**Background**

Car-body plants weld pressed panels together and move them between stations in three shifts. They need a floor-mounted six-axis robot arm that swings a spot-welding gun or a loaded gripper along a car's side. The plants buy in lots by tender and compare bids on uptime and service as well as price. This is a middle-priced machine: cost matters, but a stopped line costs more.

**Goals**

- Carry 120 kg, with its centre of gravity up to 250 mm ahead of the tool face and 200 mm off the face's axis.
- Reach at least 2,400 mm from the base's turning axis to the tool face.
- Turn at least 300° at the base, 500° in forearm roll, 220° in wrist bend and 600° at the tool face.
- Run at 90°/s or more on the three main axes and 130°/s or more on the three wrist axes.
- Repeat a position within ±0.5 mm.
- Bring eight signals and compressed air for the tool to the upper part of the arm.

**Constraints**

- Volume: 1,000 a year.
- Mass: at most 2,300 kg, with floor mounting and lifting aids.
- Transport: folded and standing on its mounting, it fits 2,500 × 1,500 × 2,300 mm (length, width, height). Both a fork-lift and a crane must be able to lift it.
- Tool face: ISO 9409-1-125-6-M10.
- Supply: an existing cabinet gives 200 V three-phase to each axis, 90 V DC for brakes, and 24 V and 5 V DC for signals. Mean draw is at most 6 kW.
- Environment: IP54, 0 to 45 °C.
- The maker has a general engineering works with machining, gear cutting, grinding, sheet-metal work, welding, painting and assembly. It buys castings, forgings, mouldings, extrusions, springs and standard drive parts from outside.

---

**What 120 kg does at each axis**

The payload weighs 1,177 N. Bending the wrist, it acts on a lever of √(0.47² + 0.20²) = 0.51 m, since I put the tool face 220 mm from the wrist centre. That is 600 N m. With the wrist bent square, forearm roll sees the same 600 N m. The tool axis sees 1,177 × 0.20 = 235 N m. With the forearm level, the lever about the elbow is 1.57 + 0.25 = 1.82 m, or 2.1 kN m before the arm's own weight. So the main problem is gravity at the shoulder and elbow.

**Keeping the elbow motor off the arm**

A motor and reducer at the elbow would weigh 36 + 42 = 78 kg. With the arm leaning 70° forward they would add 78 × 9.81 × 0.92 = 0.7 kN m to the shoulder. I put both drives on the shoulder axis instead, facing each other. The right one swings the lower arm. The left one swings a 620 mm crank, and a rod as long as the 980 mm arm passes its angle to a 620 mm tail on the elbow housing.

The price is two more pivots and an elbow that moves only 130°. At the folded end the crank stands about 24° from the rod, so peak torque loads the rod with 7,840 / (0.62 × sin 24°) = 31 kN. Its H-section, about 2,000 mm² at the drilled holes, sees some 16 MPa.

**Balancing without a heavy tail**

I estimate 4.7 kN m on the shoulder with payload and full lean. Two cans with nested compression springs pull the arm upright. Their combined rate is about 30 N/mm, and at 70° forward each pulls 7.2 kN on a 0.24 m lever, 3.5 kN m together. The worst remainder, under 2 kN m, falls near half lean and leaves margin under the drive's 3.1.

A dead weight on a 0.6 m tail would need 3,500 / (9.81 × 0.6 × sin 70°) = 630 kg. That breaks the mass limit even after the cans come off. The crank does carry a cast-on counterweight, because it already points backwards. I estimate 1.9 kN m left on that drive with the payload at the tool face; 250 mm further out adds 1,177 × 0.25 = 0.3 kN m.

**Six drives**

All reducers are bought two-stage cycloidal units, chosen for low backlash and for shocks from the gun. With 80% efficiency:

- Base: 30 N m × 178 × 0.8 = 4.3 kN m; the reducer limits it to 3,136 N m.
- Shoulder and crank: 30 × 161 × 0.8 = 3.9 kN m, with the same limit.
- Roll: 12 × 85.75 × 0.8 = 820 N m against 600.
- Bend: 8 × 119.7 × 0.8 = 766 N m, rated 740, against 600 plus the wrist's own weight.
- Tool: 8 × 81 × 0.8 = 518 N m; the reducer limits it to 412, against 235.

A 460 × 596 mm crossed-roller bearing under the table takes the tilting moment, so the base reducer only turns. A second one, 150 × 210 mm, joins the hubs of arm and crank, so that both shoulder reducers share side tilt.

**A wrist with its motors inside**

Three wrist motors behind the elbow would balance well, but their nested shafts would fill the middle of the forearm, where the cables must pass. Only the roll motor sits there. The bend motor lies inside the front of the forearm and the tool motor in the tilting yoke. These two 12 kg motors add 12 × 9.81 × (0.78 + 1.35) = 250 N m about the elbow, which I accept.

The bend motor lies along the forearm, so a 2:1 spiral bevel pair turns its drive. Spur gears in the right cheek take it to the reducer on the wrist axis.

**Castings and cut pieces**

At 1,000 a year, sand casting suits the large hollow bodies: patterns pay off and permanent moulds for these sizes do not. It asks for 1.3° draft, openings that hold and vent the cores, and 3 mm of stock on milled faces. The base is cast iron. Turret, table, lower arm, crank and rod are ductile iron. Elbow housing, forearm and wrist fork are aluminium A356, since weight there loads every axis below. The yoke goes back to ductile iron, because its motor leaves little room for walls.

Spur gears are 42CrMo4, quenched and tempered before finish-hobbing, so no later quench distorts them. Pins of the same steel are turned, and the journals at the elbow and the rod are ground. Lids and panels are laser-cut sheet, which needs no die. Rubber and paper gaskets are die-cut.

**Cables through the joints**

An outside loop would have to follow 340° at the base and 600° at the forearm. Cables therefore run through the middle of the base reducer in a tube of 88 mm bore, and through the roll reducer in one of 34 mm, and twist there. At the wrist they coil in a closed tray in the left cheek, lined with glide tape. Clamps hold them on both sides of these joints. Signals and air end in a box on the elbow housing.

**Building and servicing it**

Base, bearing, table and turret go up in that order. Arm and crank are joined first and lowered between the turret's cheeks, and their reducers come in from outside. Elbow, rod, forearm, wrist and balancers follow. The base and roll motors go on after the harness, because they cover two of its clamps.

The wrist comes off with four M16 screws once the plugs behind the forearm lids are parted. Gear rooms have separate grease inlets and outlets, so fresh grease flushes the old through the reducer.

**Travelling**

The arm folds back on its 1,240 mm square floor plate, which its rear end overhangs by more than 700 mm. Two steel box sections on the turret take the forks. Four M20 eye bolts on the base take slings, and three of them alone bear 2,580 kg on slanted slings.

**Check against the brief**

- Payload: static drive torque is enough at the worst place: 2.2 of 3.1 kN m at the crank, and in bend 140 N m is left for the wrist's own weight, where even 60 kg at 0.1 m takes 59. The structure is to be proved by a load test.
- Reach: met. 185 + 980 × sin 70° + √(1,570² + 250²) = 2,696 mm, against 2,400.
- Ranges: met with 340°, 600°, 260° and 720°, against 300°, 500°, 220° and 600°. In the last degrees of bend the control must turn the gun adapter clear of the fork.
- Speeds: met with 100, 110 and 100°/s on the main axes (90 asked) and 210, 148 and 210°/s on the wrist (130 asked).
- Repeatability: to be tested.
- Signals and air: met, with eight cores and an 8 mm hose, at the elbow housing.
- Mass: met, 2,010 kg of 2,300.
- Folded size: met, about 2,170 × 1,300 × 2,050 mm within 2,500 × 1,500 × 2,300.
- Lifting: to be tested. The eye bolts are strong enough by rating, 2,580 kg against 2,010, but the slings must be led clear of the folded arm, and the fork pockets need a load test.
- Tool face: met, with six M10 holes on a 125 mm circle. An adapter plate for welding guns is screwed to it and comes off for other tools.
- Supply from the cabinet: met in voltage; 22 A for each main axis is to be confirmed.
- Mean draw of 6 kW: to be tested over a welding cycle.
- IP54 and 0 to 45 °C: to be tested. Turret and lower arm are open inside, so sealing there rests on the plugs, cable jackets and single wires; the jackets' open ends still need closing.
- Uptime: not shown. The lives of reducers, bearings and twisted cables in three shifts have to be worked out.
- Price: not costed. Castings, drives and hours have to be priced at 1,000 a year.

One weak spot I don't accept, because it could hurt someone: only the base axis has an overtravel switch, while the shoulder and crank rely on software limits and on buffers that won't absorb a full-speed runaway. Before release, both axes need stops that halt the arm from full speed with 120 kg on the tool. For each end of travel I have to work out the energy of arm, load and motor rotor, the torque that a runaway motor still adds, and a stroke that fits the room there and keeps the force within what the castings bear. The model lacks these stops, so this need is missed.

Weak spots that stay open:

- A runaway at the base bends the stop dog, which is then replaced. Whether that halts the loaded arm must be worked out from its energy and the nose's 120 kN.
- With the lower arm's buffers crushed flat, the counterweight clears the spring cans by only 6 mm. If the summed casting tolerances exceed that, the weight must be cut back.
- The thick places of the crank and forearm castings may still shrink, and their feeding needs work before the first pour.

design.py (build123d, millimetres) builds the pieces and their assembly, and ends with product, the parts list, where each made piece names the folder of its shop programs. Part 1 of 5:

FILE: design.py
"""Six-axis parallel-link robot for spot welding and handling, 120 kg payload, folded back on its floor plate."""
import contextlib
import functools
import math
from collections import namedtuple

from build123d import *


# Axes and links
PLATE_T = 30
SHOULDER_X, SHOULDER_Z = 185, 1092
ARM_L = 980  # lower arm and link rod
CRANK_L = 620  # crank and the elbow housing's tail
ROLL_Z = 250  # forearm axis above the elbow
FOREARM_L = 1350  # elbow to wrist centre
FLANGE_X = 220  # wrist centre to tool flange
ARM_LEAN, FOREARM_RISE, WRIST_BEND = 72, 8.6, 110  # the transport pose
SHOULDER = (SHOULDER_X, SHOULDER_Z)
ROLL = (0, ROLL_Z)
ELBOW = (0, ARM_L)
ROD_PIVOT = (-CRANK_L, 0)
CENTRE = (0, 0)

# Materials and shop sizes
IRON, DUCTILE, ALLOY, STAINLESS, SPRING_STEEL = "cast iron", "ductile iron", "aluminium A356", "stainless steel 304", "spring steel"
MILD, STRUCTURAL, C45, TOUGH, RUBBER = "mild steel S235", "structural steel S355", "steel C45", "alloy steel 42CrMo4", "rubber NBR"
FIBRE = "card"  # oil-proof gasket paper
DRAFT, STOCK, LEAD, PLAY, GRIP = 1.3, 3, 0.8, 0.04, 0.02  # GRIP: interference of a bearing's seat in iron or steel
ALLOY_GRIP = 0.0006  # the same in aluminium, per mm of diameter: it lasts to 80 C
SHIM, GASKET_T = 1, 0.5  # shims, picked in steps of 0.05 to preload the tapered rollers, are halves that slide in from the side
PACKING_T, PACKED_T = 1.5, 1.2  # rubber gaskets of panels and lids: free and squeezed
PITCH = {4: 0.7, 5: 0.8, 6: 1, 8: 1.25, 10: 1.5, 12: 1.75, 16: 2, 20: 2.5, 24: 3}
CLEAR = {4: 4.5, 5: 5.5, 6: 6.6, 8: 9, 10: 11, 12: 13.5, 16: 17.5, 20: 24}
HEAD_ROOM = {4: 8, 5: 10, 6: 11, 8: 15, 10: 18, 12: 20, 16: 26, 20: 40}
KEY = {24: (8, 3), 35: (10, 3)}  # DIN 6885 by shaft: width, height above the shaft

# Servo motors: frame, length, cap length, spigot, bolt circle, screw, flange thickness, shaft, shaft length, shoulder
Motor = namedtuple("Motor", "frame length cap spigot circle screw flange shaft reach shoulder")
MAIN_MOTOR = Motor(174, 402, 52, 114.3, 200, 12, 18, 35, 70, 10)
ROLL_MOTOR = Motor(130, 345, 45, 110, 145, 8, 12, 24, 53, 20)
WRIST_MOTOR = ROLL_MOTOR._replace(length=282)
SPIGOT_L, SOCKET_L, PLUG_RISE, PLUG_REACH, PLUG_TURNS = 4, 14, 40, 58, (0, -140, -48, -45)
PLUG_D, BRAKE_PLUG_D = 28, 16
REAR_OUTLETS = [((-30, 16), 17), ((-30, -16), 12)]  # the fifth motor's sockets: place, diameter

# Cycloidal reducers, from the output face at z = 0 toward the motor
Reducer = namedtuple("Reducer", "output body rim nose seat back length case_ring case_screw hub_ring hub_screw hollow o_ring")
SWING_GEAR = Reducer(290, 383, 440, 10, 50, 80, 105, (410, 12), 12, (240, 12), 16, 130, 264)
SHOULDER_GEAR = Reducer(230, 295, 345, 35, 73, 95, 104, (320, 16), 12, (170, 12), 16, 56, 200)
ROLL_GEAR = Reducer(170, 215, 250, 10, 23, 45, 75, (233, 12), 10, (136, 9), 12, 72, 100)
BEND_GEAR = Reducer(140, 188, 222, 8, 28, 43, 59, (206, 12), 8, (108, 12), 10, 42, 125)
TURN_GEAR = Reducer(110, 158, 190, 10, 50, 65, 69, (174, 8), 8, (60, 8), 10, 40, 85)
INPUT_TIP, INPUT_SCREW_Z = 14, 23  # an input gear ends 2 clear of the carrier's ledge; the seat of its draw screw

# Spur and bevel stages: module, teeth. The spur gears are finish-hobbed from quenched and tempered steel, so no quench distorts them;
# they run at 7.7 to 9.4 m/s, with 250 to 400 MPa on their flanks at rated torque
SWING_M, SWING_PINION_Z, SWING_WHEEL_Z = 2.5, 21, 105
ROLL_M, ROLL_PINION_Z, ROLL_WHEEL_Z = 2, 30, 70
BEND_M, BEND_PINION_Z, BEND_IDLER_Z, BEND_WHEEL_Z = 2.5, 40, 93, 42
BEVEL_M, BEVEL_PINION_Z, BEVEL_WHEEL_Z, BEVEL_FACE = 3, 18, 36, 16
BEVEL_PINION, BEVEL_WHEEL, BEVEL_SHIM = (36, 69.5), (22, 54), 0.5  # front and back, from where the cones meet; the shims set 0.1 of backlash
GEAR_BORE, GEAR_HUB_L, GEAR_FACE, IDLER_HOLES = 24, 24, 16, (170, 12)
SWING_PINION_NECK, SWING_PINION_BORE, SWING_WHEEL_BORE = (44, 33, 59), (35, 72, 134), (120, 0, 28)  # diameter, from, to
ROLL_PINION_BORE, ROLL_WHEEL_BORE = (24, 107, 142), (54, 0, 107)
SWING_PINION_JOURNAL, ROLL_PINION_JOURNAL = (55.01, 63, 76), (45.01, 50, 62)  # each pinion has a bearing close behind its teeth
SWING_PINION_OUT, ROLL_PINION_OUT = 144, 162  # from the motor's face to the pinion's tip
IDLER_SHAFT = [(20.01, -12, 0), (24.04, 0, 24), (20.01, 24, 36)]
CROSS_KEYS, KEY_L, KEY_FLOOR = (38, 162), 20, 8
SWING_MOTOR_AT = (-SWING_M * (SWING_PINION_Z + SWING_WHEEL_Z) / 2, 0)
ROLL_MOTOR_AT = (0, ROLL_Z - ROLL_M * (ROLL_PINION_Z + ROLL_WHEEL_Z) / 2)
IDLER_AT = (-BEND_M * (BEND_IDLER_Z + BEND_WHEEL_Z) / 2, 0)
CROSS_AT = (IDLER_AT[0] - BEND_M * (BEND_IDLER_Z + BEND_PINION_Z) / 2, 0)

# Bearings: bore, outside, width
MAIN_BEARING, MAIN_OUTER_RING, MAIN_INNER_RING, MAIN_SPIGOT = (460, 596, 44), (566, 16), (492, 16), (544, 5)
TRUNNION_BEARING, GEAR_BEARING, EYE_BEARING = (60, 95, 18), (20, 42, 12), (25, 42, 20)
SWING_PINION_BEARING, ROLL_PINION_BEARING, PINION_SEAT_PLAY = (55, 80, 13), (45, 68, 12), 0.03  # C4 on k5, in a loose seat: 0.04 of play at least, so they don't fight the motors' bearings
HUB_BEARING = (150, 210, 25)  # between arm and crank, so that both reducers share the arm's tilt; its outer ring floats endwise
ROLL_BEARING, TUBE_BUSH = (110, 292, 35), (40, 50, 25)  # crossed rollers take all of the forearm's moment: 3.3 kN m at rest, against a static rating of 16
ROLL_PILOT, ROLL_RIM_T, ROLL_OUTER_RING = 256, 14, (274, 16)
ELBOW_BEARING, ROD_BEARING = (50, 90, 21.75, 17, 20), (40, 80, 19.75, 16, 17)  # and the cup's width, rollers


def ring(d, count, start=0.0, about=CENTRE):
    """Points evenly round a bolt circle."""
    return [polar(d / 2, start + 360 * k / count, about) for k in range(count)]


def polar(r, angle, about=CENTRE):
    return about[0] + r * math.cos(math.radians(angle)), about[1] + r * math.sin(math.radians(angle))


def alloy_seat(d):
    return round(d * (1 - ALLOY_GRIP), 2)


def grid(us, vs):
    return [(u, v) for u in us for v in vs]


def shifted(points, by, flip=1):
    return [(by[0] + flip * p[0], by[1] + p[1], *p[2:]) for p in points]


def both(half):
    """An outline from its upper half."""
    return [*half, *[(u, -v, r) for u, v, r in reversed(half) if v]]


def oblong(u0, u1, v0, v1, r=0):
    return [(u0, v0, r), (u1, v0, r), (u1, v1, r), (u0, v1, r)]


# Floor plate and base. Outlines are corners (u, v, radius)
PLATE_W, PLATE_X, ANCHOR_STEP = 1240, -98, 573
ANCHORS = [(PLATE_X + i * ANCHOR_STEP, j * ANCHOR_STEP) for i in (-1, 0, 1) for j in (-1, 0, 1) if i or j]
FOOT_Z, WELL_Z, DECK_Z, BEARING_Z, STOP_BOX_Z = 58, 125, 240, 246, 316
WELL_UNDER_Z = 103
BASE_PLAN = both([(304, 186, 16), (105, 304, 330), (-432, 304, 16)])
FRONT_FOOT = both([(312, 262, 10), (262, 312, 30), (90, 300, 4)])
REAR_FOOT = both([(-232, 298, 4), (-268, 364, 20), (-426, 364, 20)])
BASE_SCREWS = [(x, s * y) for x, y in ((258, 270), (286, 232), (-290, 334), (-336, 334)) for s in (1, -1)]
EYE_BOLTS, EYE_BOLT_Z = [(x, s * y) for x, y in ((208, 285), (-388, 336)) for s in (1, -1)], 63  # three of the four bear 2,580 kg on slanted slings
DRAINS = ring(392, 3)  # tooling holes, plugged for good
WELL_VENT, WELL_VENT_Y = (0, 205), -292  # lets the air out at the first filling
WELL_OUTLET, WELL_OUTLET_Y = (0, 128), 301.5  # old grease leaves at the well's floor, on the left
BASE_SIDE_HOLES = grid((-241,), (150, 204))
SWING_TUBE, SWING_TUBE_L, SWING_TUBE_SCREWS = (100, 6), 248, ring(120, 4, 45)  # outside and wall
REAR_PANEL_X, REAR_PANEL, REAR_SOCKETS = -436, (-280, -30, 48, 226), [(-225, 135), (-155, 135), (-85, 135)]
SIDE_PANEL_Y, SIDE_PANEL, SIDE_SOCKETS = -307, (-222, -32, 44, 226), [(-172, 122), (-118, 122)]
REAR_PANEL_SCREWS, SIDE_PANEL_SCREWS = grid((-270, -40), (58, 216)), grid((-212, -42), (54, 216))
PANEL_T, SOCKET_BACK, SOCKET_SCREWS, AIR_INLET = 3, 16, grid((-16, 16), (-41.5, 41.5)), (-74, 92)
SOCKET_PANEL_T = 4
BATTERY_AT, BATTERY_SCREWS = (190, 135), grid((-48, 48), (-48, 48))
SWING_STOP, STOP_RIB_Y, LOCATOR_BAR = (-374, 283), 18, 30
SWITCH_AT, SWITCH_SCREWS, SWITCH_LEAD = (-386, 0), grid((0,), (-30, 30)), (-14, 0)
EARTH_AT = (-100, 180)  # beside the cable clamp, in line with the rear window
LOCATORS = [((232, -338), 90), ((-452, -330), 0), ((-452, 330), 0)]  # jack-screw blocks: place, heading

# Table and turret
TABLE_D, TABLE_Z, TURRET_Z, TURRET_FOOT_D, TURRET_FOOT_Z, SWING_MOTOR_Z = 660, 298, 320, 610, 343, 385
FOOT_SCREWS, FOOT_DOWELS = ring(570, 16, 11.25), [polar(285, 90), polar(285, 247.5)]
DOG, DOG_T = both([(400, 19, 4), (337, 21, 12), (323, 99, 4), (289, 90, 4), (304, 0, 300)]), 30
DOG_SCREWS, DOG_LUG = [polar(318, a) for a in (-13, 13)], both([(343, 0, 300), (336, 62, 8), (300, 68, 4)])
DOG_DOWELS = grid((316,), (-48, 48))  # they hold 200 kN; in a runaway the dog's nose bends at 120 kN and is replaced
TABLE_PORTS = [polar(150, a) for a in (-110, 0, 110)]
FOOT_DRAINS = [polar(212, s * a) for a in range(124, 149, 6) for s in (1, -1)]  # they drain the foot
TURRET_WALL, COLUMN_R, CHEEK_IN, CHEEK_OUT, CHEEK_R = 14, 256, 135, 236, 208
CHEST = [(336, 352, 314, 190, COLUMN_R), (462, 364, 326, 198, COLUMN_R), (640, 384, 346, 215, 254), (800, 412, 374, 233, 246), (880, 444, 398, 238, 241), (952, 452, 404, 232, 234)]  # z, crown x, edge x, half widths
CHEST_Z, CHEST_STEP = 462, (212, 525)
TURRET_BACK = [(-420, TURRET_FOOT_Z, 0), (-156, TURRET_FOOT_Z, 6), (-155, 419, 12), (-18, 567, 20), (-16, 980, 0), (-420, 980, 0)]
SHELF_AT, SHELF_SLOPE = (420, 0, 915), 42
EAR_AT, EAR_IN, EAR_OUT = (SHOULDER_X, 1335), 188, 268
EAR = [(105, 1262, 0), (265, 1262, 0), (224, 1392, 48), (146, 1392, 48)]
LIFTING_LUG = [(200, 1270, 8), (290, 1245, 8), (260, 1372, 14), (206, 1372, 14)]
PAD_Y = 280
POCKET_PAD = [(116, 104, 8), (182, 54, 10), (216, 54, 10), (216, 128, 10), (150, 204, 10), (116, 204, 8)]  # about the shoulder axis
PAD_SCREWS = [(197, 78), (148, 152)]
LID_Y, LID = 245, (126, 260, 722, 876)
TURRET_PADS = [(LID, 205, LID_Y, 0), ((290, 322, 472, 542), 180, 208, 3), ((-62, -12, 440, 492), 240, 259, 2), ((-6, 30, 856, 940), 226, 245, 2)]  # outline, from y, to y, edge
LID_SCREWS, PAD_HOLES = [*grid((139, 247), (737, 861)), (139, 793)], [((304, 507), 208), ((-37, 466), 259)]
GUARD_Y, GUARD, GUARD_SCREWS = 262, (-48, 32, 588, 776), [(12, 606), (12, 760)]
HUB_Y, MOTOR_FLANGE_D, MOTOR_FLANGE_T, MOTOR_SEAT = 105, 374, 22, 38
FLANGE_PORTS = ring(262, 2, 56.25)
CLAMP_WALL_X = 26
BACK_BUFFER, BACK_BUFFER_Z, BACK_STOP_LEAN = (-58, -158), 1086, 75.5  # the arm's lean when its side boss meets the buffer
CRANK_BUFFER, CRANK_BUFFER_Z, CRANK_STOP_RISE = (-340, 111), -236, 30.6  # under the crank's web, with the crank on it
CRANK_END_RISE = 34.6  # with that buffer crushed flat, the weight still clears the first motor

# Lower arm, along z from the shoulder: z, back x, front x, half width
ARM_ROWS = [(-40, -120, 150, 121), (40, -122, 160, 121), (160, -108, 168, 120), (285, -93, 178, 121), (350, -87, 182, 142), (430, -80, 186, 166),
            (570, -68, 188, 173), (720, -55, 184, 176), (825, -55, 162, 180), (900, -62, 122, 184), (985, -66, 70, 186)]
ARM_WALL, ARM_EDGE, ARM_CROWN = 11, 26, 7
ARM_HUB_R, ARM_HUB, HOOD_R = 156, (-130, -10), 138
FORK_IN, FORK_OUT, FORK_ROOT, FORK_R = 118, 200, 828, 88
ARM_BACK_AT, ARM_BACK_SLOPE = (-78, 0, 500), 5
ARM_COVER = [(-98, -250, 8), (-8, -250, 8), (30, -150, 30), (118, -50, 40), (126, 215, 10), (-126, 215, 10), (-118, -50, 40), (-98, -150, 30)]
ARM_COVER_SCREWS = [(-110, 198), (110, 198), (-104, -35), (104, -35), (-88, -190), (0, -190)]
ARM_BUFFERS = [(-62, 165), (62, 15)]
STOP_POCKET = [(150, oblong(-42, 42, 195, 300, 16)), (210, oblong(-22, 22, 212, 234, 8))]  # x, outline: the stop boss is cored from inside to walls of about 18
ARM_SIDE_HOLES = [(60, 520), (60, 740)]  # tooling holes

# Grease goes in on each motor's side of the gears, through the reducer, and out on its output side
HUB_WELL = 20  # gathers it behind each shoulder reducer
ARM_OUTLET, CRANK_OUTLET, YOKE_OUTLET = (154, -93, 45), (132.4, 93, 15), (79, -80, 195)  # between the hubs' screws: radius, y, angle
TOOL_WELL, TOOL_OUTLET_Z, TOOL_OUTLET_TURN, BARREL_OUTLET = (20, 20), 197, 22.5, (70, ROLL_Z)
SWING_INLET_X, SWING_INLET, SWING_GREASE_WAY = -246.3, (0, 362), polar(48, 90, SWING_MOTOR_AT)

# Crank and counterweight, along -x from the shoulder
CRANK_WEB = [(40, 120, 30), (-110, 30, 60), (-270, -16, 200), (-420, 8, 100), (-600, 150, 60), (-700, 150, 10), (-700, -120, 10), (-645, -214, 20), (-300, -214, 200), (20, -128, 30)]
WEB_Y, WEIGHT_Y, ROD_SLOT = (92, 130), 272, 42
WEIGHT = [(-498, 82, 22), (-690, 192, 120), (-800, 198, 30), (-840, 100, 120), (-842, -30, 60), (-790, -108, 60), (-706, -150, 20), (-682, -212, 26), (-628, -208, 20), (-538, -56, 40)]
WEIGHT_LEDGE = [(-832, 92, 24), (-834, -28, 56), (-784, -102, 56), (-700, -144, 24), (-677, -204, 22), (-633, -200, 18), (-552, -62, 18)]
WEIGHT_LOBE = [(-720, 170, 30), (-796, 190, 28), (-836, 100, 110), (-838, -30, 60), (-786, -106, 60), (-676, -208, 40), (-618, -208, 26), (-566, -122, 26), (-650, -98, 70), (-716, -30, 70)]
WEIGHT_FLOOR = [(-794, -18, 10), (-756, -76, 10), (-676, -122, 10), (-662, -160, 5)]
WEIGHT_POCKET = [(-556, 62, 10), (-702, 148, 40), (-770, 152, 10), (-794, 90, 40), *WEIGHT_FLOOR, (-586, -42, 10)]
# Pockets keep the weight's walls under 60. They open into one another and into the rod's slot, so one block of sand forms them all; the third drive bears 1.9 of its 3.1 kN m
WEIGHT_POCKETS = [(WEIGHT_POCKET, -188, 84), ([(-794, 30, 5), *WEIGHT_FLOOR, (-606, -74, 5)], -224, 0),
                  ([(-750, 148, 6), (-770, 152, 10), (-794, 90, 40), *WEIGHT_FLOOR[:2], (-660, -168, 10), (-630, -168, 6), (-620, -140, 6), (-674, -106, 20), (-750, -42, 30)], 80, 228),
                  ([(-524, 66, 10), (-700, 166, 40), (-778, 166, 10), *WEIGHT_FLOOR, (-606, -122, 10), (-552, -40, 10), (-482, 2, 10)], 70, 104)]
WEIGHT_DRAIN = (-662, 0)  # cored through the slot's floor; it holds and vents the core
CAN_WAY_FOLD, CAN_WAY_SLOPE, CAN_WAY_Y = 20.1, 34.5, 204  # the arm's and the cans' angle to the crank with the arm's buffers crushed flat; the weight clears the cans by 6
CAN_BEVELS = {-1: (-14, 17), 1: (-42, 45)}  # of the weight's right and left side: where each starts below the can's axis, and its slope
WEIGHT_HOLES = [(-800, 18), (-796, -38), (-660, -176)]
WEB_HOLES, ROD_HOLES = [(-330, -170), (-520, -170)], [(0, 118), (0, ARM_L - 118)]  # tooling holes
PIN_FLANGE_D, PIN_FLANGE_T, PIN_D, PIN_RING, ROD_EYE_R, ROD_EYE_W = 116, 12, 80, (98, 6), 60, 70

# Balancers
CAN_Y, CAN_D, CAN_BORE, CAN_TOP, CAN_END, CAN_ROD_D, EYE_W, EYE_T = 305, 190, 176, 85, 657, 25, 72, 25
HEAD_L, CAN_END_T, PISTON_T, CAN_ROD_L, EYE_L, SPRING_SEAT = 30, 20, 16, 506, 62, 629
CAN_THREAD, CAN_ROD_ENDS, PISTON_D, GUIDE_GROOVE = (180, 2), (30, 23), 175, (172.6, -13, -3)
OUTER_SPRING, INNER_SPRING, SPRING_FREE = (16, 166, 10), (12, 122, 14), 520  # wire, outside, coils

# Elbow housing and forearm, along x from the elbow
HOUSING_SIDE = [(128, 170, 4), (128, 70, 40), (72, -84, 78), (-130, -54, 200), (-236, -44, 200), (-400, -60, 200), (-548, -70, 4), (-548, 52, 4), (-255, 134, 60), (-62, 134, 4), (-56, 170, 2)]
HOUSING_TAIL = [(-520, -66, 4), (-686, -66, 62), (-686, 30, 4), (-712, 66, 8), (-690, 78, 8), (-640, 64, 30), (-520, 50, 4)]
HOUSING_Y, TAIL_Y, HOUSING_WALL = 112, 88, 14
BARREL_R, BARREL_BACK, BARREL_FRONT, COLLAR_R, BARREL_PAD = 142, -60, 130, 150, 160
BARREL_HOLES, BARREL_TOP_HOLES = grid((-24, 108), (182, 318)), grid((-24, 108), (-55, 55))
BARREL_LID_Y, BARREL_LID, BARREL_LID_SCREWS = 148, (2, 86, 190, 310), grid((12, 76), (200, 300))
TAIL_HOLES = grid((-250, -375), (10, 70))
HOUSING_HOLES = grid((-78, 78), (100,))  # tooling holes
ELBOW_PORT_X, ELBOW_PORTS, ELBOW_PORT_DIP = 94.6, grid((-74, 74), (0,)), 20  # grease for the elbow's rollers
USER_BOX_AT, USER_BOX_SIZE, USER_AIR_Y = (-312, 34), (150, 120, 48), -30
ROLL_OUTPUT_X, ROLL_MOTOR_X, ROLL_TUBE, ROLL_TUBE_L = 65, -270, (40, 3), 380
ROLL_TUBE_SCREWS, ROLL_TUBE_NOSE = ring(58, 3, 90), (36.8, 6)  # the nose leads the seal on at 15 degrees, DIN 3760
GEAR_COVER_SCREWS = [polar(119, a, ROLL) for a in (-30, 10, 50, 90, 130, 170, 210)]
GEAR_COVER_PORTS = [("+Z", ROLL_Z + 105, (-130, 0)), ("+Y", 70, (-190, 156))]  # vent and grease inlet
FOREARM_R, FOREARM_WALL, WRIST_JOINT_X, WRIST_FLANGE = 108, 10, 815, 120
FOREARM_ROWS = [(640, 108, 107.5), (690, 110, 100), (745, 114, 90), (800, 115, 90)]  # x, half width, corner radius
WRIST_SCREWS, WRIST_FLANGE_T, WRIST_WASHER = grid((-101, 101), (-101, 101)), 22, (17, 30, 4)  # 80 kN a screw put 170 MPa under its washer
WRIST_SEATS, WRIST_SEAT_D, WRIST_PIN, WRIST_PIN_AT = ring(354, 4, 45), 100, (12, 28), (-106, 72)  # the washers' seats, and a dowel for the roll torque
FOREARM_HOLES = [polar(134, a) for a in (-90, 0, 90)]  # tooling holes in the collar
FOREARM_LID_Y, FOREARM_LIDS, FOREARM_LID = 120, (482, 716), (-72, 72, -50, 50)
FOREARM_LID_SCREWS, FOREARM_WINDOW, FOREARM_PAD_Y = grid((-62, 62), (-40, 40)), oblong(-52, 52, -32, 32, 14), 116
WRIST_LID, WRIST_LID_SCREWS = (-72, 164, -50, 50), grid((152,), (-40, 40))  # the front lid runs on over the wrist's joint

# Wrist, about its centre
NECK_X = WRIST_JOINT_X - FOREARM_L
BEND_MOTOR_X, TURN_MOTOR_X, TURN_OUTPUT_X = -425, 92, 180
CHEEK = both([(163, 165, 122), (-240, 140, 200), (-395, 88, 40), (-414, 40, 40)])
CHEEK_FACE = both([(134, 140, 100), (-238, 130, 190), (-388, 81, 34), (-406, 38, 34)])
CHEEK_Y, COVER_Y, SUPPORT_Y, BEND_OUTPUT_Y = (-156, -98), -197, (98, 162), -94
CHEEK_SCREWS = [(x, s * z) for x, z in ((145, 75), (68, 142), (-80, 140), (-228, 129), (-381, 81)) for s in (1, -1)]
CHEEK_DOWELS, FORK_PAD_Y, FORK_PAD_HOLES = grid((-247,), (-125, 125)), -140, grid((-431,), (-40, 40))
SUPPORT = both([(96, 96, 94), (-372, 88, 26)])
SUPPORT_SCREWS, SUPPORT_DOWELS = grid((-238,), (-46, 46)) + grid((-300,), (-68, 68)), [(-262, 68), (-350, -62)]
# The left cheek is a tray with a cover; the sixth motor's cables coil and uncoil in it, on glide tape
SUPPORT_JOINT_Y, LOOP_ROOM_Y, LINER_T, TRUNNION_BOSS = 141, (108, 153), 0.5, (62, 122)
LOOP_ROOM, LOOP_WINDOW = both([(81, 81, 79), (-170, 78, 40), (-222, 28, 30), (-362, 28, 12)]), oblong(-359, -312, -22, 22, 8)
LOOP_ANCHOR, LOOP_ANCHOR_BOSS = (-270, -10.5), (9, 114)  # bosses: radius, top
SUPPORT_COVER_SCREWS, SUPPORT_COVER_SINK = [(x, s * z) for x, z in (polar(87.5, 50), (-110, 85.5), (-210, 62), (-346, 44)) for s in (1, -1)], 14
BEND_GEARS_Y = -151
WAVE_ROOM = 2  # the wrist's outer rings slide in H7 seats; a wave washer under each shaft holds it against the cheek cover
WRIST_DOWEL, DOWEL_DEPTH, CHEEK_JACKS = (6, 28), 12, grid((-155,), (-136, 136))  # the dowels lead the cover on before it meets the bearings; jacking threads
YOKE_SCREWS = [polar(87, a + b) for a in (0, 90, 180, 270) for b in (-14, 14)]
TOOL_RING, TOOL_RECESS, TOOL_RIM, TOOL_PIN = (125, 6), 80, 160, 10  # ISO 9409-1-125-6-M10
TOOL_PIN_AT = polar(TOOL_RING[0] / 2, 90)
ADAPTER, ADAPTER_T, ADAPTER_LIP = (-74, 74, -146, 96), 22, (74, 8)  # 190 MPa in its tongue at the wrist's peak torque
GUN_HOLES, GUN_DOWEL, CENTRING_RING = grid((-50, 50), (-128, -80)) + grid((-58, 58), (32,)), (0, -104), (63, -7, 21)  # the ring: bore, from, to
NECK_ROWS = [(-505, 118, 118, 26), (-450, 117, 114, 34), (-380, 114, 98, 24), (-300, 112, 90, 16), (-215, 112, 88, 16)]  # x, left side, half height, corner radius
WRIST_SPIGOT, CROSS_BEARING_Y, TIE_POST_AT = 206, 45, (76, 29)
CROSS_SHAFT = [(20.01, -57, -CROSS_BEARING_Y), (30, -CROSS_BEARING_Y, BEVEL_WHEEL[0] - BEVEL_SHIM), (23.98, BEVEL_WHEEL[0] - BEVEL_SHIM, 174.5), (20.01, 174.5, 184.5)]  # it ends inside its bearing, clear of the cover's plug
NECK_PORT, COVER_PORTS, FILLER = (-485, 0), [(4, 84), (4, -84), CROSS_AT], (18, 1.5, 8)  # their plugs: thread, pitch, key
CHEEK_PORTS = [(-190, 104), (-190, -104), (116, 80)]  # grease inlet, drain and vent
YOKE_HOLES = ring(BEND_GEAR.hub_ring[0], 4, 45)  # tooling holes
YOKE_ROOM = WRIST_MOTOR.frame + 5  # across the flats, round the sixth motor
YOKE_DOWELS, ADAPTER_PORT_X = [(0, 84), (0, -84)], 102
TRUNNION_BORE, TRUNNION_END, LOOP_POST, LOOP_POST_H, LOOP_ANGLE = 34, SUPPORT_Y[0] + TRUNNION_BEARING[2], (23, 4), 18, 35

# Pivots. The cones slide on their journals (g6), so stubs and pins draw out by hand; the seals' lips face outward,
# so grease from the nipples passes the rollers and lifts the lips, and no pressure builds up behind them
CONE_PLAY = 0.02
STUB_FLANGE_D, STUB_FLANGE_T, STUB_RING, ELBOW_BEARING_Y = 160, 16, (128, 6), 80
STUB_Y = FORK_OUT + SHIM
STUB_JOURNAL = (ELBOW_BEARING[0] - CONE_PLAY, ELBOW_BEARING_Y - STUB_Y, ELBOW_BEARING_Y + ELBOW_BEARING[2] - STUB_Y)
CRANK_PIN_Y, PIN_END_D, ROD_SHOULDER, ROD_SEAL, ELBOW_SEAL = 134, 36, 5, (50, 80, 8), (70, 90, 7)

# Screws under the turret: the first motor's pedestal takes the places at the back
TABLE_BEARING_SCREWS = [p for p in ring(*MAIN_INNER_RING, 11.25) if p[0] > -230]
TABLE_CASE_SCREWS = [p for p in ring(*SWING_GEAR.case_ring) if p[0] > -200]
CAM_SCREWS = [(317, -14), (317, 14)]
POCKET_SCREWS = shifted(PAD_SCREWS, SHOULDER) + shifted(PAD_SCREWS, SHOULDER, -1)

# Fork-lift pockets
POCKET_X, POCKET_Y, POCKET_Z, POCKET_W, POCKET_H, POCKET_L, POCKET_WALL = 95, 548, 1262, 200, 100, 600, 6
POCKET_FOOT_T, POCKET_ARM_T, POCKET_ARM_X = 20, 16, 120  # each bracket is a web, coped to the tube, on a sole that runs on under the tube
POCKET_SOLE, POCKET_SOLE_T = (108, 198), 12
POCKET_GAP = POCKET_Y - POCKET_W / 2 - PAD_Y - POCKET_FOOT_T
POCKET_FOOT = [(104, 100, 8), (176, 54, 10), (216, 54, 10), (216, 140, 10), (170, 222, 10), (104, 222, 4)]  # it stays below the balancers' rods

# Cable clamps: bundle diameters and seats
MAIN_BUNDLE, ARM_BUNDLE, WRIST_BUNDLE, LOOP_BUNDLE = 28, 21, 12, 8
BASE_CLAMP_X, BASE_CLAMP_AT, TURRET_CLAMP_Z = -250, (-66, 108), 760  # the first is closed through the rear window
LOOP_EYE = (-10.5, LOOP_BUNDLE / 2 + 1.5)  # of the clip on the trunnion, from its screw
ARM_CLAMP_X, ARM_CLAMP_Y, ARM_CLAMP_Z = 0, -42, (420, 596)
ELBOW_CLAMP_X, ELBOW_CLAMP_Z = -295, -18  # behind the gear cover, open from above until the fourth motor goes on
OUTLET_CLAMP_X, OUTLET_CLAMP_AT = -20, (-226, 815)  # on the turret's rear edge, for the right motor's cables
ENTRY_AT, ENTRY_SCREWS, ENTRY_T = (193, 799), grid((-32, 32), (-45, 45)), 17  # the left motor's cables leave through a frame on the lid
MAIN_CABLE_D, ROLL_CABLE_D, ENCODER_CABLE_D = 15, 11, 6.8
ENTRY_HOLES = [((8, -16), MAIN_CABLE_D), ((-13, -16), ENCODER_CABLE_D)]
OUTLET_BORES = [(4.5, MAIN_CABLE_D), (-8.5, ENCODER_CABLE_D)]
FOREARM_CLAMP_X, FOREARM_CLAMP_Y = 450, -80

# Frames of the links in the transport pose
SHELF = Pos(SHELF_AT) * Rot(0, SHELF_SLOPE, 0)
ARM_BACK = Pos(ARM_BACK_AT) * Rot(0, ARM_BACK_SLOPE, 0)
CAN_WAY = Rot(0, CAN_WAY_FOLD, 0) * Pos(-ARM_L, 0, 0) * Rot(0, CAN_WAY_SLOPE - CAN_WAY_FOLD, 0)
WORLD = Location()
CRANK_STOP, CRANK_END = (Pos(SHOULDER_X, 0, SHOULDER_Z) * Rot(0, -rise, 0) for rise in (CRANK_STOP_RISE, CRANK_END_RISE))
ARM = Pos(SHOULDER_X, 0, SHOULDER_Z) * Rot(0, -ARM_LEAN, 0)
CRANK = Pos(SHOULDER_X, 0, SHOULDER_Z) * Rot(0, -FOREARM_RISE, 0)
HOUSING = ARM * Pos(0, 0, ARM_L) * Rot(0, ARM_LEAN - FOREARM_RISE, 0)
LINK = CRANK * Pos(-CRANK_L, 0, 0) * Rot(0, FOREARM_RISE - ARM_LEAN, 0)
FOREARM = HOUSING * Pos(0, 0, ROLL_Z)
WRIST = FOREARM * Pos(FOREARM_L, 0, 0)
YOKE = WRIST * Rot(0, WRIST_BEND, 0)
CAN_LINE = Vector(EAR_AT[0], 0, EAR_AT[1]) - HOUSING.position
CAN = Plane(HOUSING.position, Vector(0, 1, 0).cross(CAN_LINE), CAN_LINE).location  # z runs from the elbow to the turret's ear
CAN_SPAN = CAN_LINE.length


# Sketching. A side such as "-Y" names the way a face looks; (u, v) are the other two axes in the order x, y, z.
def point(side, level, u, v):
    return Vector({"X": (level, u, v), "Y": (u, level, v), "Z": (u, v, level)}[side[-1]])


def seat(side, level, at=CENTRE):
    return Plane(point(side, level, *at), point(side, 0, 1, 0), point(side, -1 if side[0] == "-" else 1, 0, 0))


def outline(axis, level, corners, inset=0.0):
    """A closed wire of lines and corner arcs, drawn in by inset."""
    flat = [Vector(u, v) for u, v, _ in corners]
    hand = math.copysign(1, sum(a.cross(b).Z for a, b in zip(flat, flat[1:] + flat[:1])))
    arcs = []
    for k, (_, _, r) in enumerate(corners):
        come, go = (flat[k] - flat[k - 1]).normalized(), (flat[(k + 1) % len(flat)] - flat[k]).normalized()
        turn = math.atan2(come.cross(go).Z, come.dot(go))
        inward, convex = (go - come).normalized(), math.copysign(1, turn * hand)
        tip = flat[k] + inward * (convex * inset / math.cos(turn / 2))
        r = max(r - convex * inset, 1) if r else 0
        leg = r * abs(math.tan(turn / 2))
        spots = (tip - come * leg, tip + inward * (r / math.cos(turn / 2) - r), tip + go * leg) if r else (tip,)
        arcs.append([point(axis, level, p.X, p.Y) for p in spots])
    edges = []
    for arc, following in zip(arcs, arcs[1:] + arcs[:1]):
        edges += [Edge.make_three_point_arc(*arc)] if len(arc) == 3 else []
        edges.append(Edge.make_line(arc[-1], following[0]))
    return Wire(edges)


def prism(axis, corners, start, end, inset=0.0):
    return Solid.extrude(Face(outline(axis, start, corners, inset)), point(axis, end - start, 0, 0))


def slab(axis, corners, start, end, edge=0, parting=None):
    """A drafted extrusion, widest at its start or at the parting; the ends away from that are rounded."""
    widest = start if parting is None else parting
    levels = sorted({start, widest, end})
    body = Solid.make_loft([outline(axis, v, corners, abs(v - widest) * math.tan(math.radians(DRAFT))) for v in levels], ruled=True)
    along = Axis((0, 0, 0), point(axis, 1, 0, 0))
    rims = [e for v in levels if v != widest for e in body.edges().filter_by_position(along, v - 0.01, v + 0.01)]
    return body.fillet(edge, rims) if edge else body


def drum(axis, at, profile):
    """A solid of revolution from corners (radius, level, edge radius), closed along its axis."""
    corners = [(0, profile[0][1], 0), *profile, (0, profile[-1][1], 0)]
    return seat(axis, 0, at).location * Rot(0, 0, 17) * Solid.revolve(Face(outline("Y", 0, corners)), 360, Axis.Z)


def boss(axis, at, r, start, end, edge=0):
    """A round boss with draft, widest at its start."""
    return drum(axis, at, [(r, start, 0), (r - abs(end - start) * math.tan(math.radians(DRAFT)), end, edge)])


def rod(axis, at, d, start, end):
    return Solid.make_cylinder(d / 2, abs(end - start), seat(axis, min(start, end), at))


def faired(rows, count):
    """Rows at even steps on a smooth curve that never overshoots the given ones."""
    rates = [[(v - u) / (b[0] - a[0]) for u, v in zip(a, b)] for a, b in zip(rows, rows[1:])]
    slopes = [rates[0], *([2 * p * q / (p + q) if p * q > 0 else 0 for p, q in zip(a, b)] for a, b in zip(rates, rates[1:])), rates[-1]]
    out = []
    for i in range(count):
        s = rows[0][0] + i * (rows[-1][0] - rows[0][0]) / (count - 1)
        k = max(j for j in range(len(rows) - 1) if rows[j][0] <= s)
        h = rows[k + 1][0] - rows[k][0]
        t = (s - rows[k][0]) / h
        out.append([(1 + 2 * t) * (1 - t) ** 2 * a + t * (1 - t) ** 2 * h * p + t * t * (3 - 2 * t) * b + t * t * (t - 1) * h * q
                    for a, b, p, q in zip(rows[k], rows[k + 1], slopes[k], slopes[k + 1])])
    return out


def blended(shape, r):
    """Adds a boss with a fillet round its foot."""
    add(shape)
    fillet(edges(Select.NEW), r)


def cut(*shapes):
    add(list(shapes), mode=Mode.SUBTRACT)


# Machined features. Each is taken from the part being built, and noted for its program.
FEATURES, BATCHES = [], []


@contextlib.contextmanager
def machining():
    """All machined features of a casting come off together."""
    BATCHES.append([])
    yield
    cut(*BATCHES.pop())


def feature(kind, side, level, places, tool, frame=Location(), **sizes):
    planes = [Plane(frame * seat(side, level, at).location) for at in places]
    FEATURES.append(dict(kind=kind, planes=planes, **sizes))
    tools = [plane.location * tool for plane in planes]
    if BATCHES:
        BATCHES[-1] += tools
    else:
        cut(*tools)


def spun(*steps):
    """A cutter's shape from (diameter, z) pairs."""
    corners = [(0, steps[0][1]), *[(d / 2, z) for d, z in steps if d], (0, steps[-1][1])]
    return Solid.revolve(Face(Wire.make_polygon([(r, 0, z) for r, z in corners])), 360, Axis.Z)


def drill_point(d, angle=140):
    return d / 2 / math.tan(math.radians(angle / 2))


def faced(side, level, places, d, island=0, rise=12):
    """A round face, or a ring round an island that stays."""
    tool = Solid.make_cylinder(d / 2, rise)
    feature("round", side, level, places, tool - Solid.make_cylinder(island / 2, rise) if island else tool, d=d, island=island, depth=0, rise=rise, lead=0)


def back_faced(side, level, places, d, width=6):
    """Seats behind a flange, cut by a disc from the side."""
    feature("disc", side, level, places, Solid.make_cylinder(d / 2, width), d=d, width=width)


def milled(side, level, corners, rise=12):
    """A flat face within an outline."""
    plane = seat(side, level)
    tool = Solid.extrude(Face(outline(side, level, corners)), plane.z_dir * rise)
    feature("flat", side, level, [CENTRE], plane.to_local_coords(tool), room=tool, rise=rise)


def bored(side, level, places, d, depth, lead=LEAD, rise=0.01):
    """A bore or counterbore with a flat floor; one that fits has a lead-in."""
    steps = [(d + 2 * lead, rise), (d + 2 * lead, 0), (d, -lead)] if lead else [(d, rise)]
    feature("round", side, level, places, spun(*steps, (d, -depth)), d=d, island=0, depth=depth, rise=rise, lead=lead)


def grooved(side, level, at, bore):
    """The groove of an O-ring with a 3 mm cord."""
    tool = Pos(0, 0, -2.3) * (Solid.make_cylinder(bore / 2 + 3.5, 3) - Solid.make_cylinder(bore / 2 - 0.5, 3))
    feature("groove", side, level, [at], tool, d=bore + 3, width=4, depth=2.3)


def gland(side, level, at, tube):
    """The recess round a tube in which its flange squeezes an O-ring with a 3 mm cord."""
    bored(side, level, [at], tube + 8, 2.3, lead=0)


def drilled(side, level, places, d, depth, rise=4, **where):
    feature("drill", side, level, places, spun((d, rise), (d, -depth), (0, -depth - drill_point(d))), d=d, depth=depth, rise=rise, **where)


def tapped(side, level, places, m, depth, pitch=None, drill_to=0, rise=1, **where):
    pitch = pitch or PITCH[m]
    core, deep = round(m - pitch + 0.01, 1), drill_to or depth + 3 * pitch
    tool = spun((m, rise), (m, -depth), (core, -depth), (core, -deep), (0, -deep - drill_point(core)))
    feature("drill", side, level, places, tool, d=core, depth=deep, rise=rise, tap=m, pitch=pitch, tap_depth=depth, **where)


def reamed(side, level, places, d, depth, point=140):
    deep = depth + 0.6
    feature("drill", side, level, places, spun((d, 1), (d, -deep), (0, -deep - drill_point(d, point))), d=d - 0.2, depth=deep, rise=1, ream=d, ream_depth=depth)


def counterbored(side, level, places, m, depth, sink=None, rise=0.01):
    """Holes for socket screws whose heads are sunk."""
    sink = m + 1 if sink is None else sink
    bored(side, level, places, HEAD_ROOM[m], sink, lead=0, rise=rise)
    drilled(side, level - sink * (-1 if side[0] == "-" else 1), places, CLEAR[m], depth - sink + 1, rise=0.5)


def grease_port(frame, r, at, reach, neck=0):
    """A plugged radial passage; a neck of smaller bore passes between close screws."""
    tapped("+X", r, [at], 10, 11, pitch=1, drill_to=reach - neck, frame=frame)
    if neck:
        feature("drill", "+X", r - reach + neck, [at], spun((9, 1), (9, 0), (5, -1.2), (5, -neck), (0, -neck - 1.5)), frame, d=5, depth=neck, rise=4)


def hub_outlet(r, y, angle, well=50, neck=0):
    grease_port(Rot(0, angle, 0), r, (y, 0), r - well, neck)


def motor_seat(side, level, at, motor, depth=8):
    """Spigot bore, O-ring groove and four tapped holes."""
    bored(side, level, [at], motor.spigot, depth)
    grooved(side, level, at, motor_ring(motor))
    tapped(side, level, ring(motor.circle, 4, 45, at), motor.screw, 2 * motor.screw + 1)


def motor_ring(motor):
    return round(motor.spigot + 6)


def turned(outside, inside=(), edge=0.5, nose=0):
    """A turned body about z from steps (diameter, from, to), each outer edge chamfered; a nose leads its lower end in."""
    bottom, top = outside[0][1], outside[-1][2]
    corners = [Vector(d / 2, z) for d, *ends in outside for z in ends]
    hollow = [Vector(d / 2, z) for d, *ends in inside for z in ends] or [Vector(0, bottom), Vector(0, top)]
    corners += reversed(hollow)
    profile = []
    for before, here, after in zip(corners[-1:] + corners, corners, corners[1:] + corners[:1]):
        come, go = here - before, after - here
        c = min(edge, come.length / 2.5, go.length / 2.5)
        profile += [here - come.normalized() * c, here + go.normalized() * c] if here.X and come.cross(go).Z > 0 else [here]
    if nose:
        profile[:2] = [corners[0] - (nose / 3, 0), corners[0] + (0, nose)]
    revolved([(p.X, p.Y) for p in profile])


def revolved(profile):
    """A turned body from corners (radius, z), up the outside and down the inside."""
    FEATURES.append(dict(kind="turn", profile=profile))
    add(Solid.revolve(Face(Wire.make_polygon([(r, 0, z) for r, z in profile])), 360, Axis.Z))


def hobbed(module, teeth, start, end, backlash=0.12):
    """Involute tooth gaps, 20 degrees, with a tooth on +x."""
    pitch_r = module * teeth / 2
    base_r, root_r, over_r = pitch_r * math.cos(math.radians(20)), pitch_r - 1.25 * module, pitch_r + 1.2 * module
    involute = lambda r: math.tan(a := math.acos(min(base_r / r, 1))) - a
    half_gap = lambda r: math.degrees((math.pi * module / 2 + backlash) / (2 * pitch_r) - involute(pitch_r) + involute(r))
    low_r = max(base_r, root_r)
    flanks = [[Vector(*polar(r, s * half_gap(r)), start) for r in (low_r, (low_r + pitch_r) / 2, pitch_r, (pitch_r + over_r) / 2, over_r)] for s in (1, -1)]
    floor = [flanks[0][0], *([Vector(*polar(root_r, s * half_gap(low_r)), start) for s in (1, -1)] if root_r < base_r else []), flanks[1][0]]
    edges = [*map(Edge.make_spline, flanks), *map(Edge.make_line, floor, floor[1:]), Edge.make_line(flanks[0][-1], flanks[1][-1])]
    gap = Solid.extrude(Face(Wire(edges)), (0, 0, end - start))
    FEATURES.append(dict(kind="hob", module=module, teeth=teeth, start=start, end=end, backlash=backlash))
    cut(*[Rot(0, 0, 360 * (k + 0.5) / teeth) * gap for k in range(teeth)])


def keyway(shaft, start, end):
    width, high = KEY[shaft]
    FEATURES.append(dict(kind="keyway", width=width, to=shaft / 2 + high + 0.3, start=start, end=end))
    cut(prism("Z", oblong(0, shaft / 2 + high + 0.3, -width / 2, width / 2), start, end))

# Castings. Each has a skin as it leaves the sand, the room that its cores leave, and its machined features.
@functools.cache
def base_skin():
    under = PLATE_T + STOCK
    with BuildPart() as skin:
        add(slab("Z", BASE_PLAN, under, DECK_Z, edge=8))
        add(slab("Z", FRONT_FOOT, under, FOOT_Z + 2, edge=2))
        add(slab("Z", REAR_FOOT, under, FOOT_Z + 2, edge=2))
        for s in (1, -1):
            add(slab("Z", [(306, s * 196, 6), (306, s * 260, 6), (260, s * 304, 20), (170, s * 298, 6), (170, s * 262, 6)], under, PLATE_T - STOCK))
            add(slab("Z", oblong(-418, -270, s * 300, s * 358, 14), under, PLATE_T - STOCK))
            add(slab("Z", oblong(-420, -250, s * 280, s * 310, 8), FOOT_Z, DECK_Z - 10, edge=4))
        add([boss("Z", at, 21, FOOT_Z - 2, EYE_BOLT_Z) for at in EYE_BOLTS])
        add(boss("Z", CENTRE, 293, DECK_Z - 10, BEARING_Z + STOCK))
        add(slab("Z", oblong(-427, -280, -150, 150, 10), DECK_Z - 20, STOP_BOX_Z, edge=5) - drum("Z", CENTRE, [(345, DECK_Z - 30, 0), (348, 330, 0)]))
        add(prism("X", oblong(*REAR_PANEL, 6), REAR_PANEL_X - STOCK, -420))
        add(prism("Y", oblong(*SIDE_PANEL, 6), SIDE_PANEL_Y - STOCK, -292))
        add(prism("X", shifted(oblong(-59, 59, -59, 59, 6), BATTERY_AT), REAR_PANEL_X - STOCK, -420))
    return skin.part


@functools.cache
def base_room():
    with BuildPart() as room:  # ribbed underside and the reducer's well
        add(prism("Z", BASE_PLAN, 0, DECK_Z - 18, inset=19))
        cut(drum("Z", CENTRE, [(146, WELL_UNDER_Z - STOCK, 0), (150, WELL_UNDER_Z + 2, 0), (246, WELL_UNDER_Z + 2, 16), (250, 190, 10), (296, 208, 0), (296, 230, 0)]))
        for angle in (0, 55, 125, -55):
            cut(Rot(0, 0, angle) * prism("Y", [(230, 110, 0), (520, 45, 0), (520, 230, 0), (230, 230, 0)], -6, 6))
        cut(prism("X", [(-84, 72, 6), (-48, 72, 6), (-48, 200, 6), (-116, 200, 6), (-116, 164, 6), (-84, 140, 6)], BASE_CLAMP_X, BASE_CLAMP_X + 24))
        cut(prism("Y", oblong(-13, 13, WELL_VENT[1] - 15, 240, 12), -300, -240), prism("Y", oblong(-11, 11, WELL_OUTLET[1] - 12, 240, 10), 240, 300))
        add(prism("X", oblong(*REAR_PANEL, 30), REAR_PANEL_X - 30, -400, inset=20))
        add(prism("Y", oblong(*SIDE_PANEL, 30), SIDE_PANEL_Y - 30, -275, inset=20))
        add(prism("X", shifted(oblong(-41, 41, -41, 41, 10), BATTERY_AT), REAR_PANEL_X - 30, -400))
        add(drum("Z", CENTRE, [(47, 60, 0), (47, WELL_Z + STOCK, 0), (142, WELL_Z + STOCK, 0), (142, WELL_Z + 7, 0), (160, WELL_Z + 7, 3), (164, WELL_Z - 3, 3), (231, WELL_Z - 3, 8), (235, 280, 0)]))
        add(prism("Y", oblong(-408, -300, DECK_Z + 6, 300, 5), -180, 180) - prism("Z", oblong(-420, -352, -STOP_RIB_Y, STOP_RIB_Y, 4), 230, 310))
    return room.part


def make_base():
    with BuildPart() as base, machining():
        add(base_skin())
        cut(base_room())
        milled("-Z", PLATE_T, oblong(-440, 330, -380, 380))
        faced("-Z", WELL_UNDER_Z, [CENTRE], 310)
        faced("+Z", BEARING_Z, [CENTRE], 600)
        bored("+Z", BEARING_Z, [CENTRE], MAIN_SPIGOT[0], MAIN_SPIGOT[1] + 2)  # centres the outer ring on the reducer, and frees the inner ring
        milled("-X", REAR_PANEL_X, oblong(-290, 260, 40, 234))
        milled("-Y", SIDE_PANEL_Y, oblong(-232, -22, 40, 234))
        bored("-Y", WELL_VENT_Y - 9, [WELL_VENT], HEAD_ROOM[16], 9, lead=0)
        tapped("-Y", WELL_VENT_Y, [WELL_VENT], 10, 10, pitch=1, drill_to=61)
        tapped("+Y", WELL_OUTLET_Y, [WELL_OUTLET], 10, 10, pitch=1, drill_to=74)
        for side, s in (("-Y", -1), ("+Y", 1)):
            tapped(side, s * 301, BASE_SIDE_HOLES, 8, 9)
            tapped(side, s * STOP_RIB_Y, [SWING_STOP], 8, 11)
        bored("+Z", WELL_Z + 7, [CENTRE], SWING_GEAR.output, 7)
        bored("+Z", WELL_Z, [CENTRE], SWING_TUBE[0], WELL_Z - WELL_UNDER_Z + 1)
        gland("-Z", WELL_UNDER_Z, CENTRE, SWING_TUBE[0])
        counterbored("+Z", FOOT_Z + 2, BASE_SCREWS, 20, 34, sink=2)
        tapped("+Z", EYE_BOLT_Z, EYE_BOLTS, 20, 38)
        tapped("+Z", BEARING_Z, ring(*MAIN_OUTER_RING), 12, 24)
        drilled("+Z", WELL_Z, ring(*SWING_GEAR.hub_ring, 15), CLEAR[16], 26)
        tapped("+Z", WELL_Z - 3, DRAINS, 10, 20, pitch=1)
        tapped("-Z", WELL_UNDER_Z, SWING_TUBE_SCREWS, 6, 12)
        tapped("-X", BASE_CLAMP_X, [*clamp_holes(MAIN_BUNDLE, BASE_CLAMP_AT, 90), EARTH_AT], 6, 13)
        tapped("-X", REAR_PANEL_X, REAR_PANEL_SCREWS, 6, 12)
        tapped("-Y", SIDE_PANEL_Y, SIDE_PANEL_SCREWS, 6, 12)
        tapped("-X", REAR_PANEL_X, shifted(BATTERY_SCREWS, BATTERY_AT), 6, 12)
        tapped("+Z", STOP_BOX_Z, shifted(SWITCH_SCREWS, SWITCH_AT), 6, 18)
        drilled("+Z", STOP_BOX_Z, shifted([SWITCH_LEAD], SWITCH_AT), 17.5, 96)
    return base.part


@functools.cache
def table_skin():
    with BuildPart() as skin:
        add(drum("Z", CENTRE, [(222, 202, 0), (225, 282, 2), (233, 282, 0), (233.5, 287, 0), (261, 287, 0), (263, TABLE_Z, 2), (TABLE_D / 2, TABLE_Z, 0),
                               (TABLE_D / 2 - 1, TURRET_Z + STOCK, 5), (270, TURRET_Z + STOCK, 0), (268, TURRET_Z - 2, 0)]))
        add(slab("Z", shifted(oblong(-90, 90, -90, 90, 22), SWING_MOTOR_AT), 310, SWING_MOTOR_Z + STOCK))
        add(boss("Z", CENTRE, 72, 310, 345 + STOCK))
        add(slab("Z", oblong(-80, -40, -52, 52, 6), 310, 345))
        add(slab("Z", DOG_LUG, TABLE_Z, TURRET_Z + STOCK))
    return skin.part


@functools.cache
def table_room():
    with BuildPart() as room:  # gear room
        add(drum("Z", CENTRE, [(188.5, 170, 0), (188.5, 296, 8), (53, 296, 0), (53, 380, 0)]))
        add(rod("Z", SWING_MOTOR_AT, SWING_PINION_BEARING[1] - 2 * STOCK, 280, 420))
        add(rod("Z", SWING_MOTOR_AT, 108, 330, 420))
    return room.part


def make_table():
    with BuildPart() as table, machining():
        add(table_skin())
        cut(table_room())
        faced("-Z", WELL_Z + SWING_GEAR.back, [CENTRE], 456)
        bored("-Z", WELL_Z + SWING_GEAR.back, [CENTRE], SWING_GEAR.body, 27)
        faced("-Z", BEARING_Z + MAIN_BEARING[2], [CENTRE], 540, island=MAIN_BEARING[0] - PLAY)
        faced("+Z", TURRET_Z, [CENTRE], TABLE_D + 34, island=534)
        faced("+Z", SWING_MOTOR_Z, [SWING_MOTOR_AT], 250)
        motor_seat("+Z", SWING_MOTOR_Z, SWING_MOTOR_AT, MAIN_MOTOR)
        bored("+Z", 330, [SWING_MOTOR_AT], SWING_PINION_BEARING[1] + PINION_SEAT_PLAY, 28)
        tapped("-X", SWING_INLET_X, [SWING_INLET], 10, 9, pitch=1, drill_to=38)
        drilled("+Z", 330, [SWING_GREASE_WAY], 8, 36)
        bored("+Z", 345 + STOCK, [CENTRE], 120, 12 + STOCK)
        counterbored("+Z", TURRET_Z - 2, TABLE_BEARING_SCREWS, 12, 32)
        counterbored("+Z", TURRET_Z - 2, TABLE_CASE_SCREWS, 12, 116)
        tapped("+Z", TURRET_Z, FOOT_SCREWS, 12, 26)
        reamed("+Z", TURRET_Z, FOOT_DOWELS, 10, 13)
        drilled("+Z", TURRET_Z, DOG_SCREWS, CLEAR[12], 24)
        reamed("+Z", TURRET_Z, DOG_DOWELS, 16, 24)
        tapped("+Z", TURRET_Z, CAM_SCREWS, 6, 12)
        tapped("+Z", TURRET_Z - 2, TABLE_PORTS, 10, 25, pitch=1)
    return table.part


def chest(inset=0):
    """The turret's round column, which runs out into a crowned front and flat sides."""
    sections = []
    for z, crown, edge, half, column in faired(CHEST, 9):
        slant = math.tan(math.atan2(column - half, 96) / 2)
        sections.append(outline("Z", z, both([(crown + (crown - edge) * 0.6, 0, 0.44 * half * half / (crown - edge)), (edge, half, 24), (172, half, 24 / slant), (76, column, 70 / slant),
                                              (-COLUMN_R, column, column - 3)]), inset))
    return Solid.make_loft(sections)


def under_chest(inset=0):
    """What the chest overhangs."""
    foot = [(420, 300, 0), (30, 330, 0), (196, 168, 120), (238, 58, 24), (302, 32, 20)]
    way = prism("Z", both(foot), 300, CHEST_Z - inset, inset)
    step = prism("Z", both(foot), 300, 560, inset) & prism("Y", oblong(60, CHEST_STEP[0], 400, CHEST_STEP[1], 16), -280, 280, inset)
    return way.fillet(12 - inset, way.edges().group_by(Axis.Z)[-1].filter_by_position(Axis.Y, -290, 290).filter_by_position(Axis.X, 0, 400)) + step


def outlet_pad():
    y, z = OUTLET_CLAMP_AT
    return prism("Y", oblong(OUTLET_CLAMP_X, OUTLET_CLAMP_X + 21, z - 30, z + 30, 3), y - 16, y + 15)


@functools.cache
def turret_skin():
    top = SHOULDER_Z + CHEEK_R
    with BuildPart() as cheek:
        add(slab("Y", [(SHOULDER_X - CHEEK_R, 850, 20), (330, 850, 30), (SHOULDER_X + CHEEK_R, 905, 30), (SHOULDER_X + CHEEK_R, top, CHEEK_R - 2), (SHOULDER_X - CHEEK_R, top, CHEEK_R - 2)],
                 CHEEK_IN, CHEEK_OUT, edge=10, parting=160))
        blended(slab("Y", [(u, v, r or 12) for u, v, r in EAR], EAR_IN, EAR_OUT - 4, edge=8, parting=206), 14)
        for flip in (1, -1):
            blended(slab("Y", shifted(POCKET_PAD, SHOULDER, flip), 205, PAD_Y + STOCK, edge=5, parting=216), 12)
        add(boss("Y", EAR_AT, 34, 250, EAR_OUT + STOCK))
    with BuildPart() as skin:
        add(chest())
        cut(SHELF * prism("Z", oblong(-200, 200, -300, 300), 0, 200), under_chest(), prism("Y", TURRET_BACK, -320, 320))
        add(drum("Z", CENTRE, [(262, TURRET_Z + 6, 0), (268, TURRET_Z - STOCK, 0), (TURRET_FOOT_D / 2, TURRET_Z - STOCK, 0), (TURRET_FOOT_D / 2, TURRET_FOOT_Z, 4)]))
        add([cheek.part, cheek.part.mirror(Plane.XZ)])
        add([slab("Y", oblong(*pad, 8), s * start, s * end, edge) for pad, start, end, edge in TURRET_PADS for s in (1, -1)])
        add([slab("Y", oblong(-12, 34, 586, 778, 6), -238, -GUARD_Y), slab("Y", LIFTING_LUG, CHEEK_IN + 3, 258, edge=5, parting=200),
             slab("Y", [(0, 965, 8), (0, 1085, 8), (-104, 1085, 10)], -CHEEK_IN - 1, -200, edge=4),
             rod("Z", BACK_BUFFER, 41, BACK_BUFFER_Z - 10, BACK_BUFFER_Z), outlet_pad()])
    return skin.part


@functools.cache
def turret_room():
    with BuildPart() as room:  # inside
        add(chest(TURRET_WALL))
        cut(under_chest(-TURRET_WALL), prism("Z", oblong(-300, 500, -300, 300), 884, 1000), prism("Z", oblong(-300, 500, -300, 300), 300, TURRET_FOOT_Z))
        add(prism("Y", [(-140, 840, 0), (345, 840, 0), (352, 938, 10), (470, 944, 0), (470, 1000, 0), (-140, 1000, 0)], 1 - CHEEK_IN, CHEEK_IN - 1))
        cut(prism("X", [(-260, 440, 0), (0, 520, 150), (260, 440, 0), (260, 660, 0), (84, 660, 30), (60, 836, 20), (-60, 836, 20), (-84, 660, 30), (-260, 660, 0)], CLAMP_WALL_X, CLAMP_WALL_X + 16))
        cut(CRANK_STOP * prism("Y", shifted([(-30, 0, 3), (32, 0, 3), (32, -22, 3), (-30, -22, 3)], (CRANK_BUFFER[0], CRANK_BUFFER_Z)), 60, 260),
            prism("X", oblong(60, 260, 650, 716), CLAMP_WALL_X, CLAMP_WALL_X + 16),
            prism("Y", [(-6, 690, 0), (30, 706, 0), (100, 600, 6), (100, 580, 6), (30, 540, 0)], CRANK_BUFFER[1] - 9, CRANK_BUFFER[1] + 9))
        add([prism("Z", oblong(-254, 180, -98, 98, 26), 290, 350), rod("Z", CENTRE, 336, 290, 350), prism("Y", oblong(*LID, 36), -275, 275, inset=26),
             drum("Y", SHOULDER, both([(190, -320, 0), (190, -197, 0), (176, -197, 0), (176, -181, 0), (144.5, -181, 0)])),
             prism("Y", oblong(222, 246, 1308, 1352, 6), 130, 182)])
        for s in (1, -1):
            add(prism("Y", oblong(0, 372, 860, 1030, 16), s * 150, s * 216) - rod("Y", SHOULDER, 410, -300, 300))
            add(rod("Y", EAR_AT, 40 - 2 * STOCK, s * (EAR_OUT - 49), s * 320))
        cut(outlet_pad())
    return room.part


def make_turret():
    gear = SHOULDER_GEAR
    with BuildPart() as turret, machining():
        add(turret_skin())
        cut(turret_room())
        faced("-Z", TURRET_Z, [CENTRE], TURRET_FOOT_D + 10, island=520)
        drilled("-Z", TURRET_Z, FOOT_SCREWS, CLEAR[12], 25)
        reamed("-Z", TURRET_Z, FOOT_DOWELS, 10, 26)
        drilled("-Z", TURRET_Z + 6, FOOT_DRAINS, 9, 19)
        for side, s in (("-Y", -1), ("+Y", 1)):
            for flip in (1, -1):
                milled(side, s * PAD_Y, shifted(oblong(100, 230, 40, 220), SHOULDER, flip))
            faced(side, s * (HUB_Y + gear.seat), [SHOULDER], gear.rim + 2, rise=4)
            bored(side, s * (HUB_Y + gear.seat), [SHOULDER], gear.body, 44)
            faced(side, s * EAR_OUT, [EAR_AT], 76)
            bored(side, s * EAR_OUT, [EAR_AT], 40, 52)
            tapped(side, s * (HUB_Y + gear.seat), ring(*gear.case_ring, 11.25, SHOULDER), 12, 24)
            tapped(side, s * PAD_Y, POCKET_SCREWS, 16, 28)
            tapped(side, s * LID_Y, LID_SCREWS, 8, 14)
            for at, level in PAD_HOLES:
                tapped(side, s * level, [at], 8, 14)
            tapped(side, s * 245, grid((12,), (872, 924)), 8, 12)
            drilled(side, s * (EAR_OUT - 52), [EAR_AT], CLEAR[12], 32)
        tapped("-Y", -GUARD_Y, GUARD_SCREWS, 8, 12)
        tapped("+Z", 0, [CENTRE], 10, 18, frame=SHELF)
        tapped("+Z", CRANK_BUFFER_Z, [CRANK_BUFFER], 10, 16, frame=CRANK_STOP)
        tapped("+Z", BACK_BUFFER_Z, [BACK_BUFFER], 10, 16)
        tapped("-X", CLAMP_WALL_X, clamp_holes(MAIN_BUNDLE, (0, TURRET_CLAMP_Z), 0), 6, 21)
        tapped("-X", OUTLET_CLAMP_X, clamp_holes(ARM_BUNDLE, OUTLET_CLAMP_AT, 90), 6, 14, drill_to=16.5)
    return turret.part


@functools.cache
def motor_flange_skin():
    with BuildPart() as skin:
        add(drum("Z", CENTRE, [(MOTOR_FLANGE_D / 2, -STOCK, 0), (MOTOR_FLANGE_D / 2 - 1, MOTOR_FLANGE_T + STOCK, 5), (146, MOTOR_FLANGE_T + STOCK, 0), (144, 31, 3),
                               (121, 31, 2), (119, MOTOR_SEAT + STOCK, 0)]))
        cut(drum("Z", CENTRE, [(144.5, -STOCK - 1, 0), (143.5, 15, 3), (116, 15, 2), (111, 10, 2), (54, 10, 3), (53, 50, 0)]))
    return skin.part
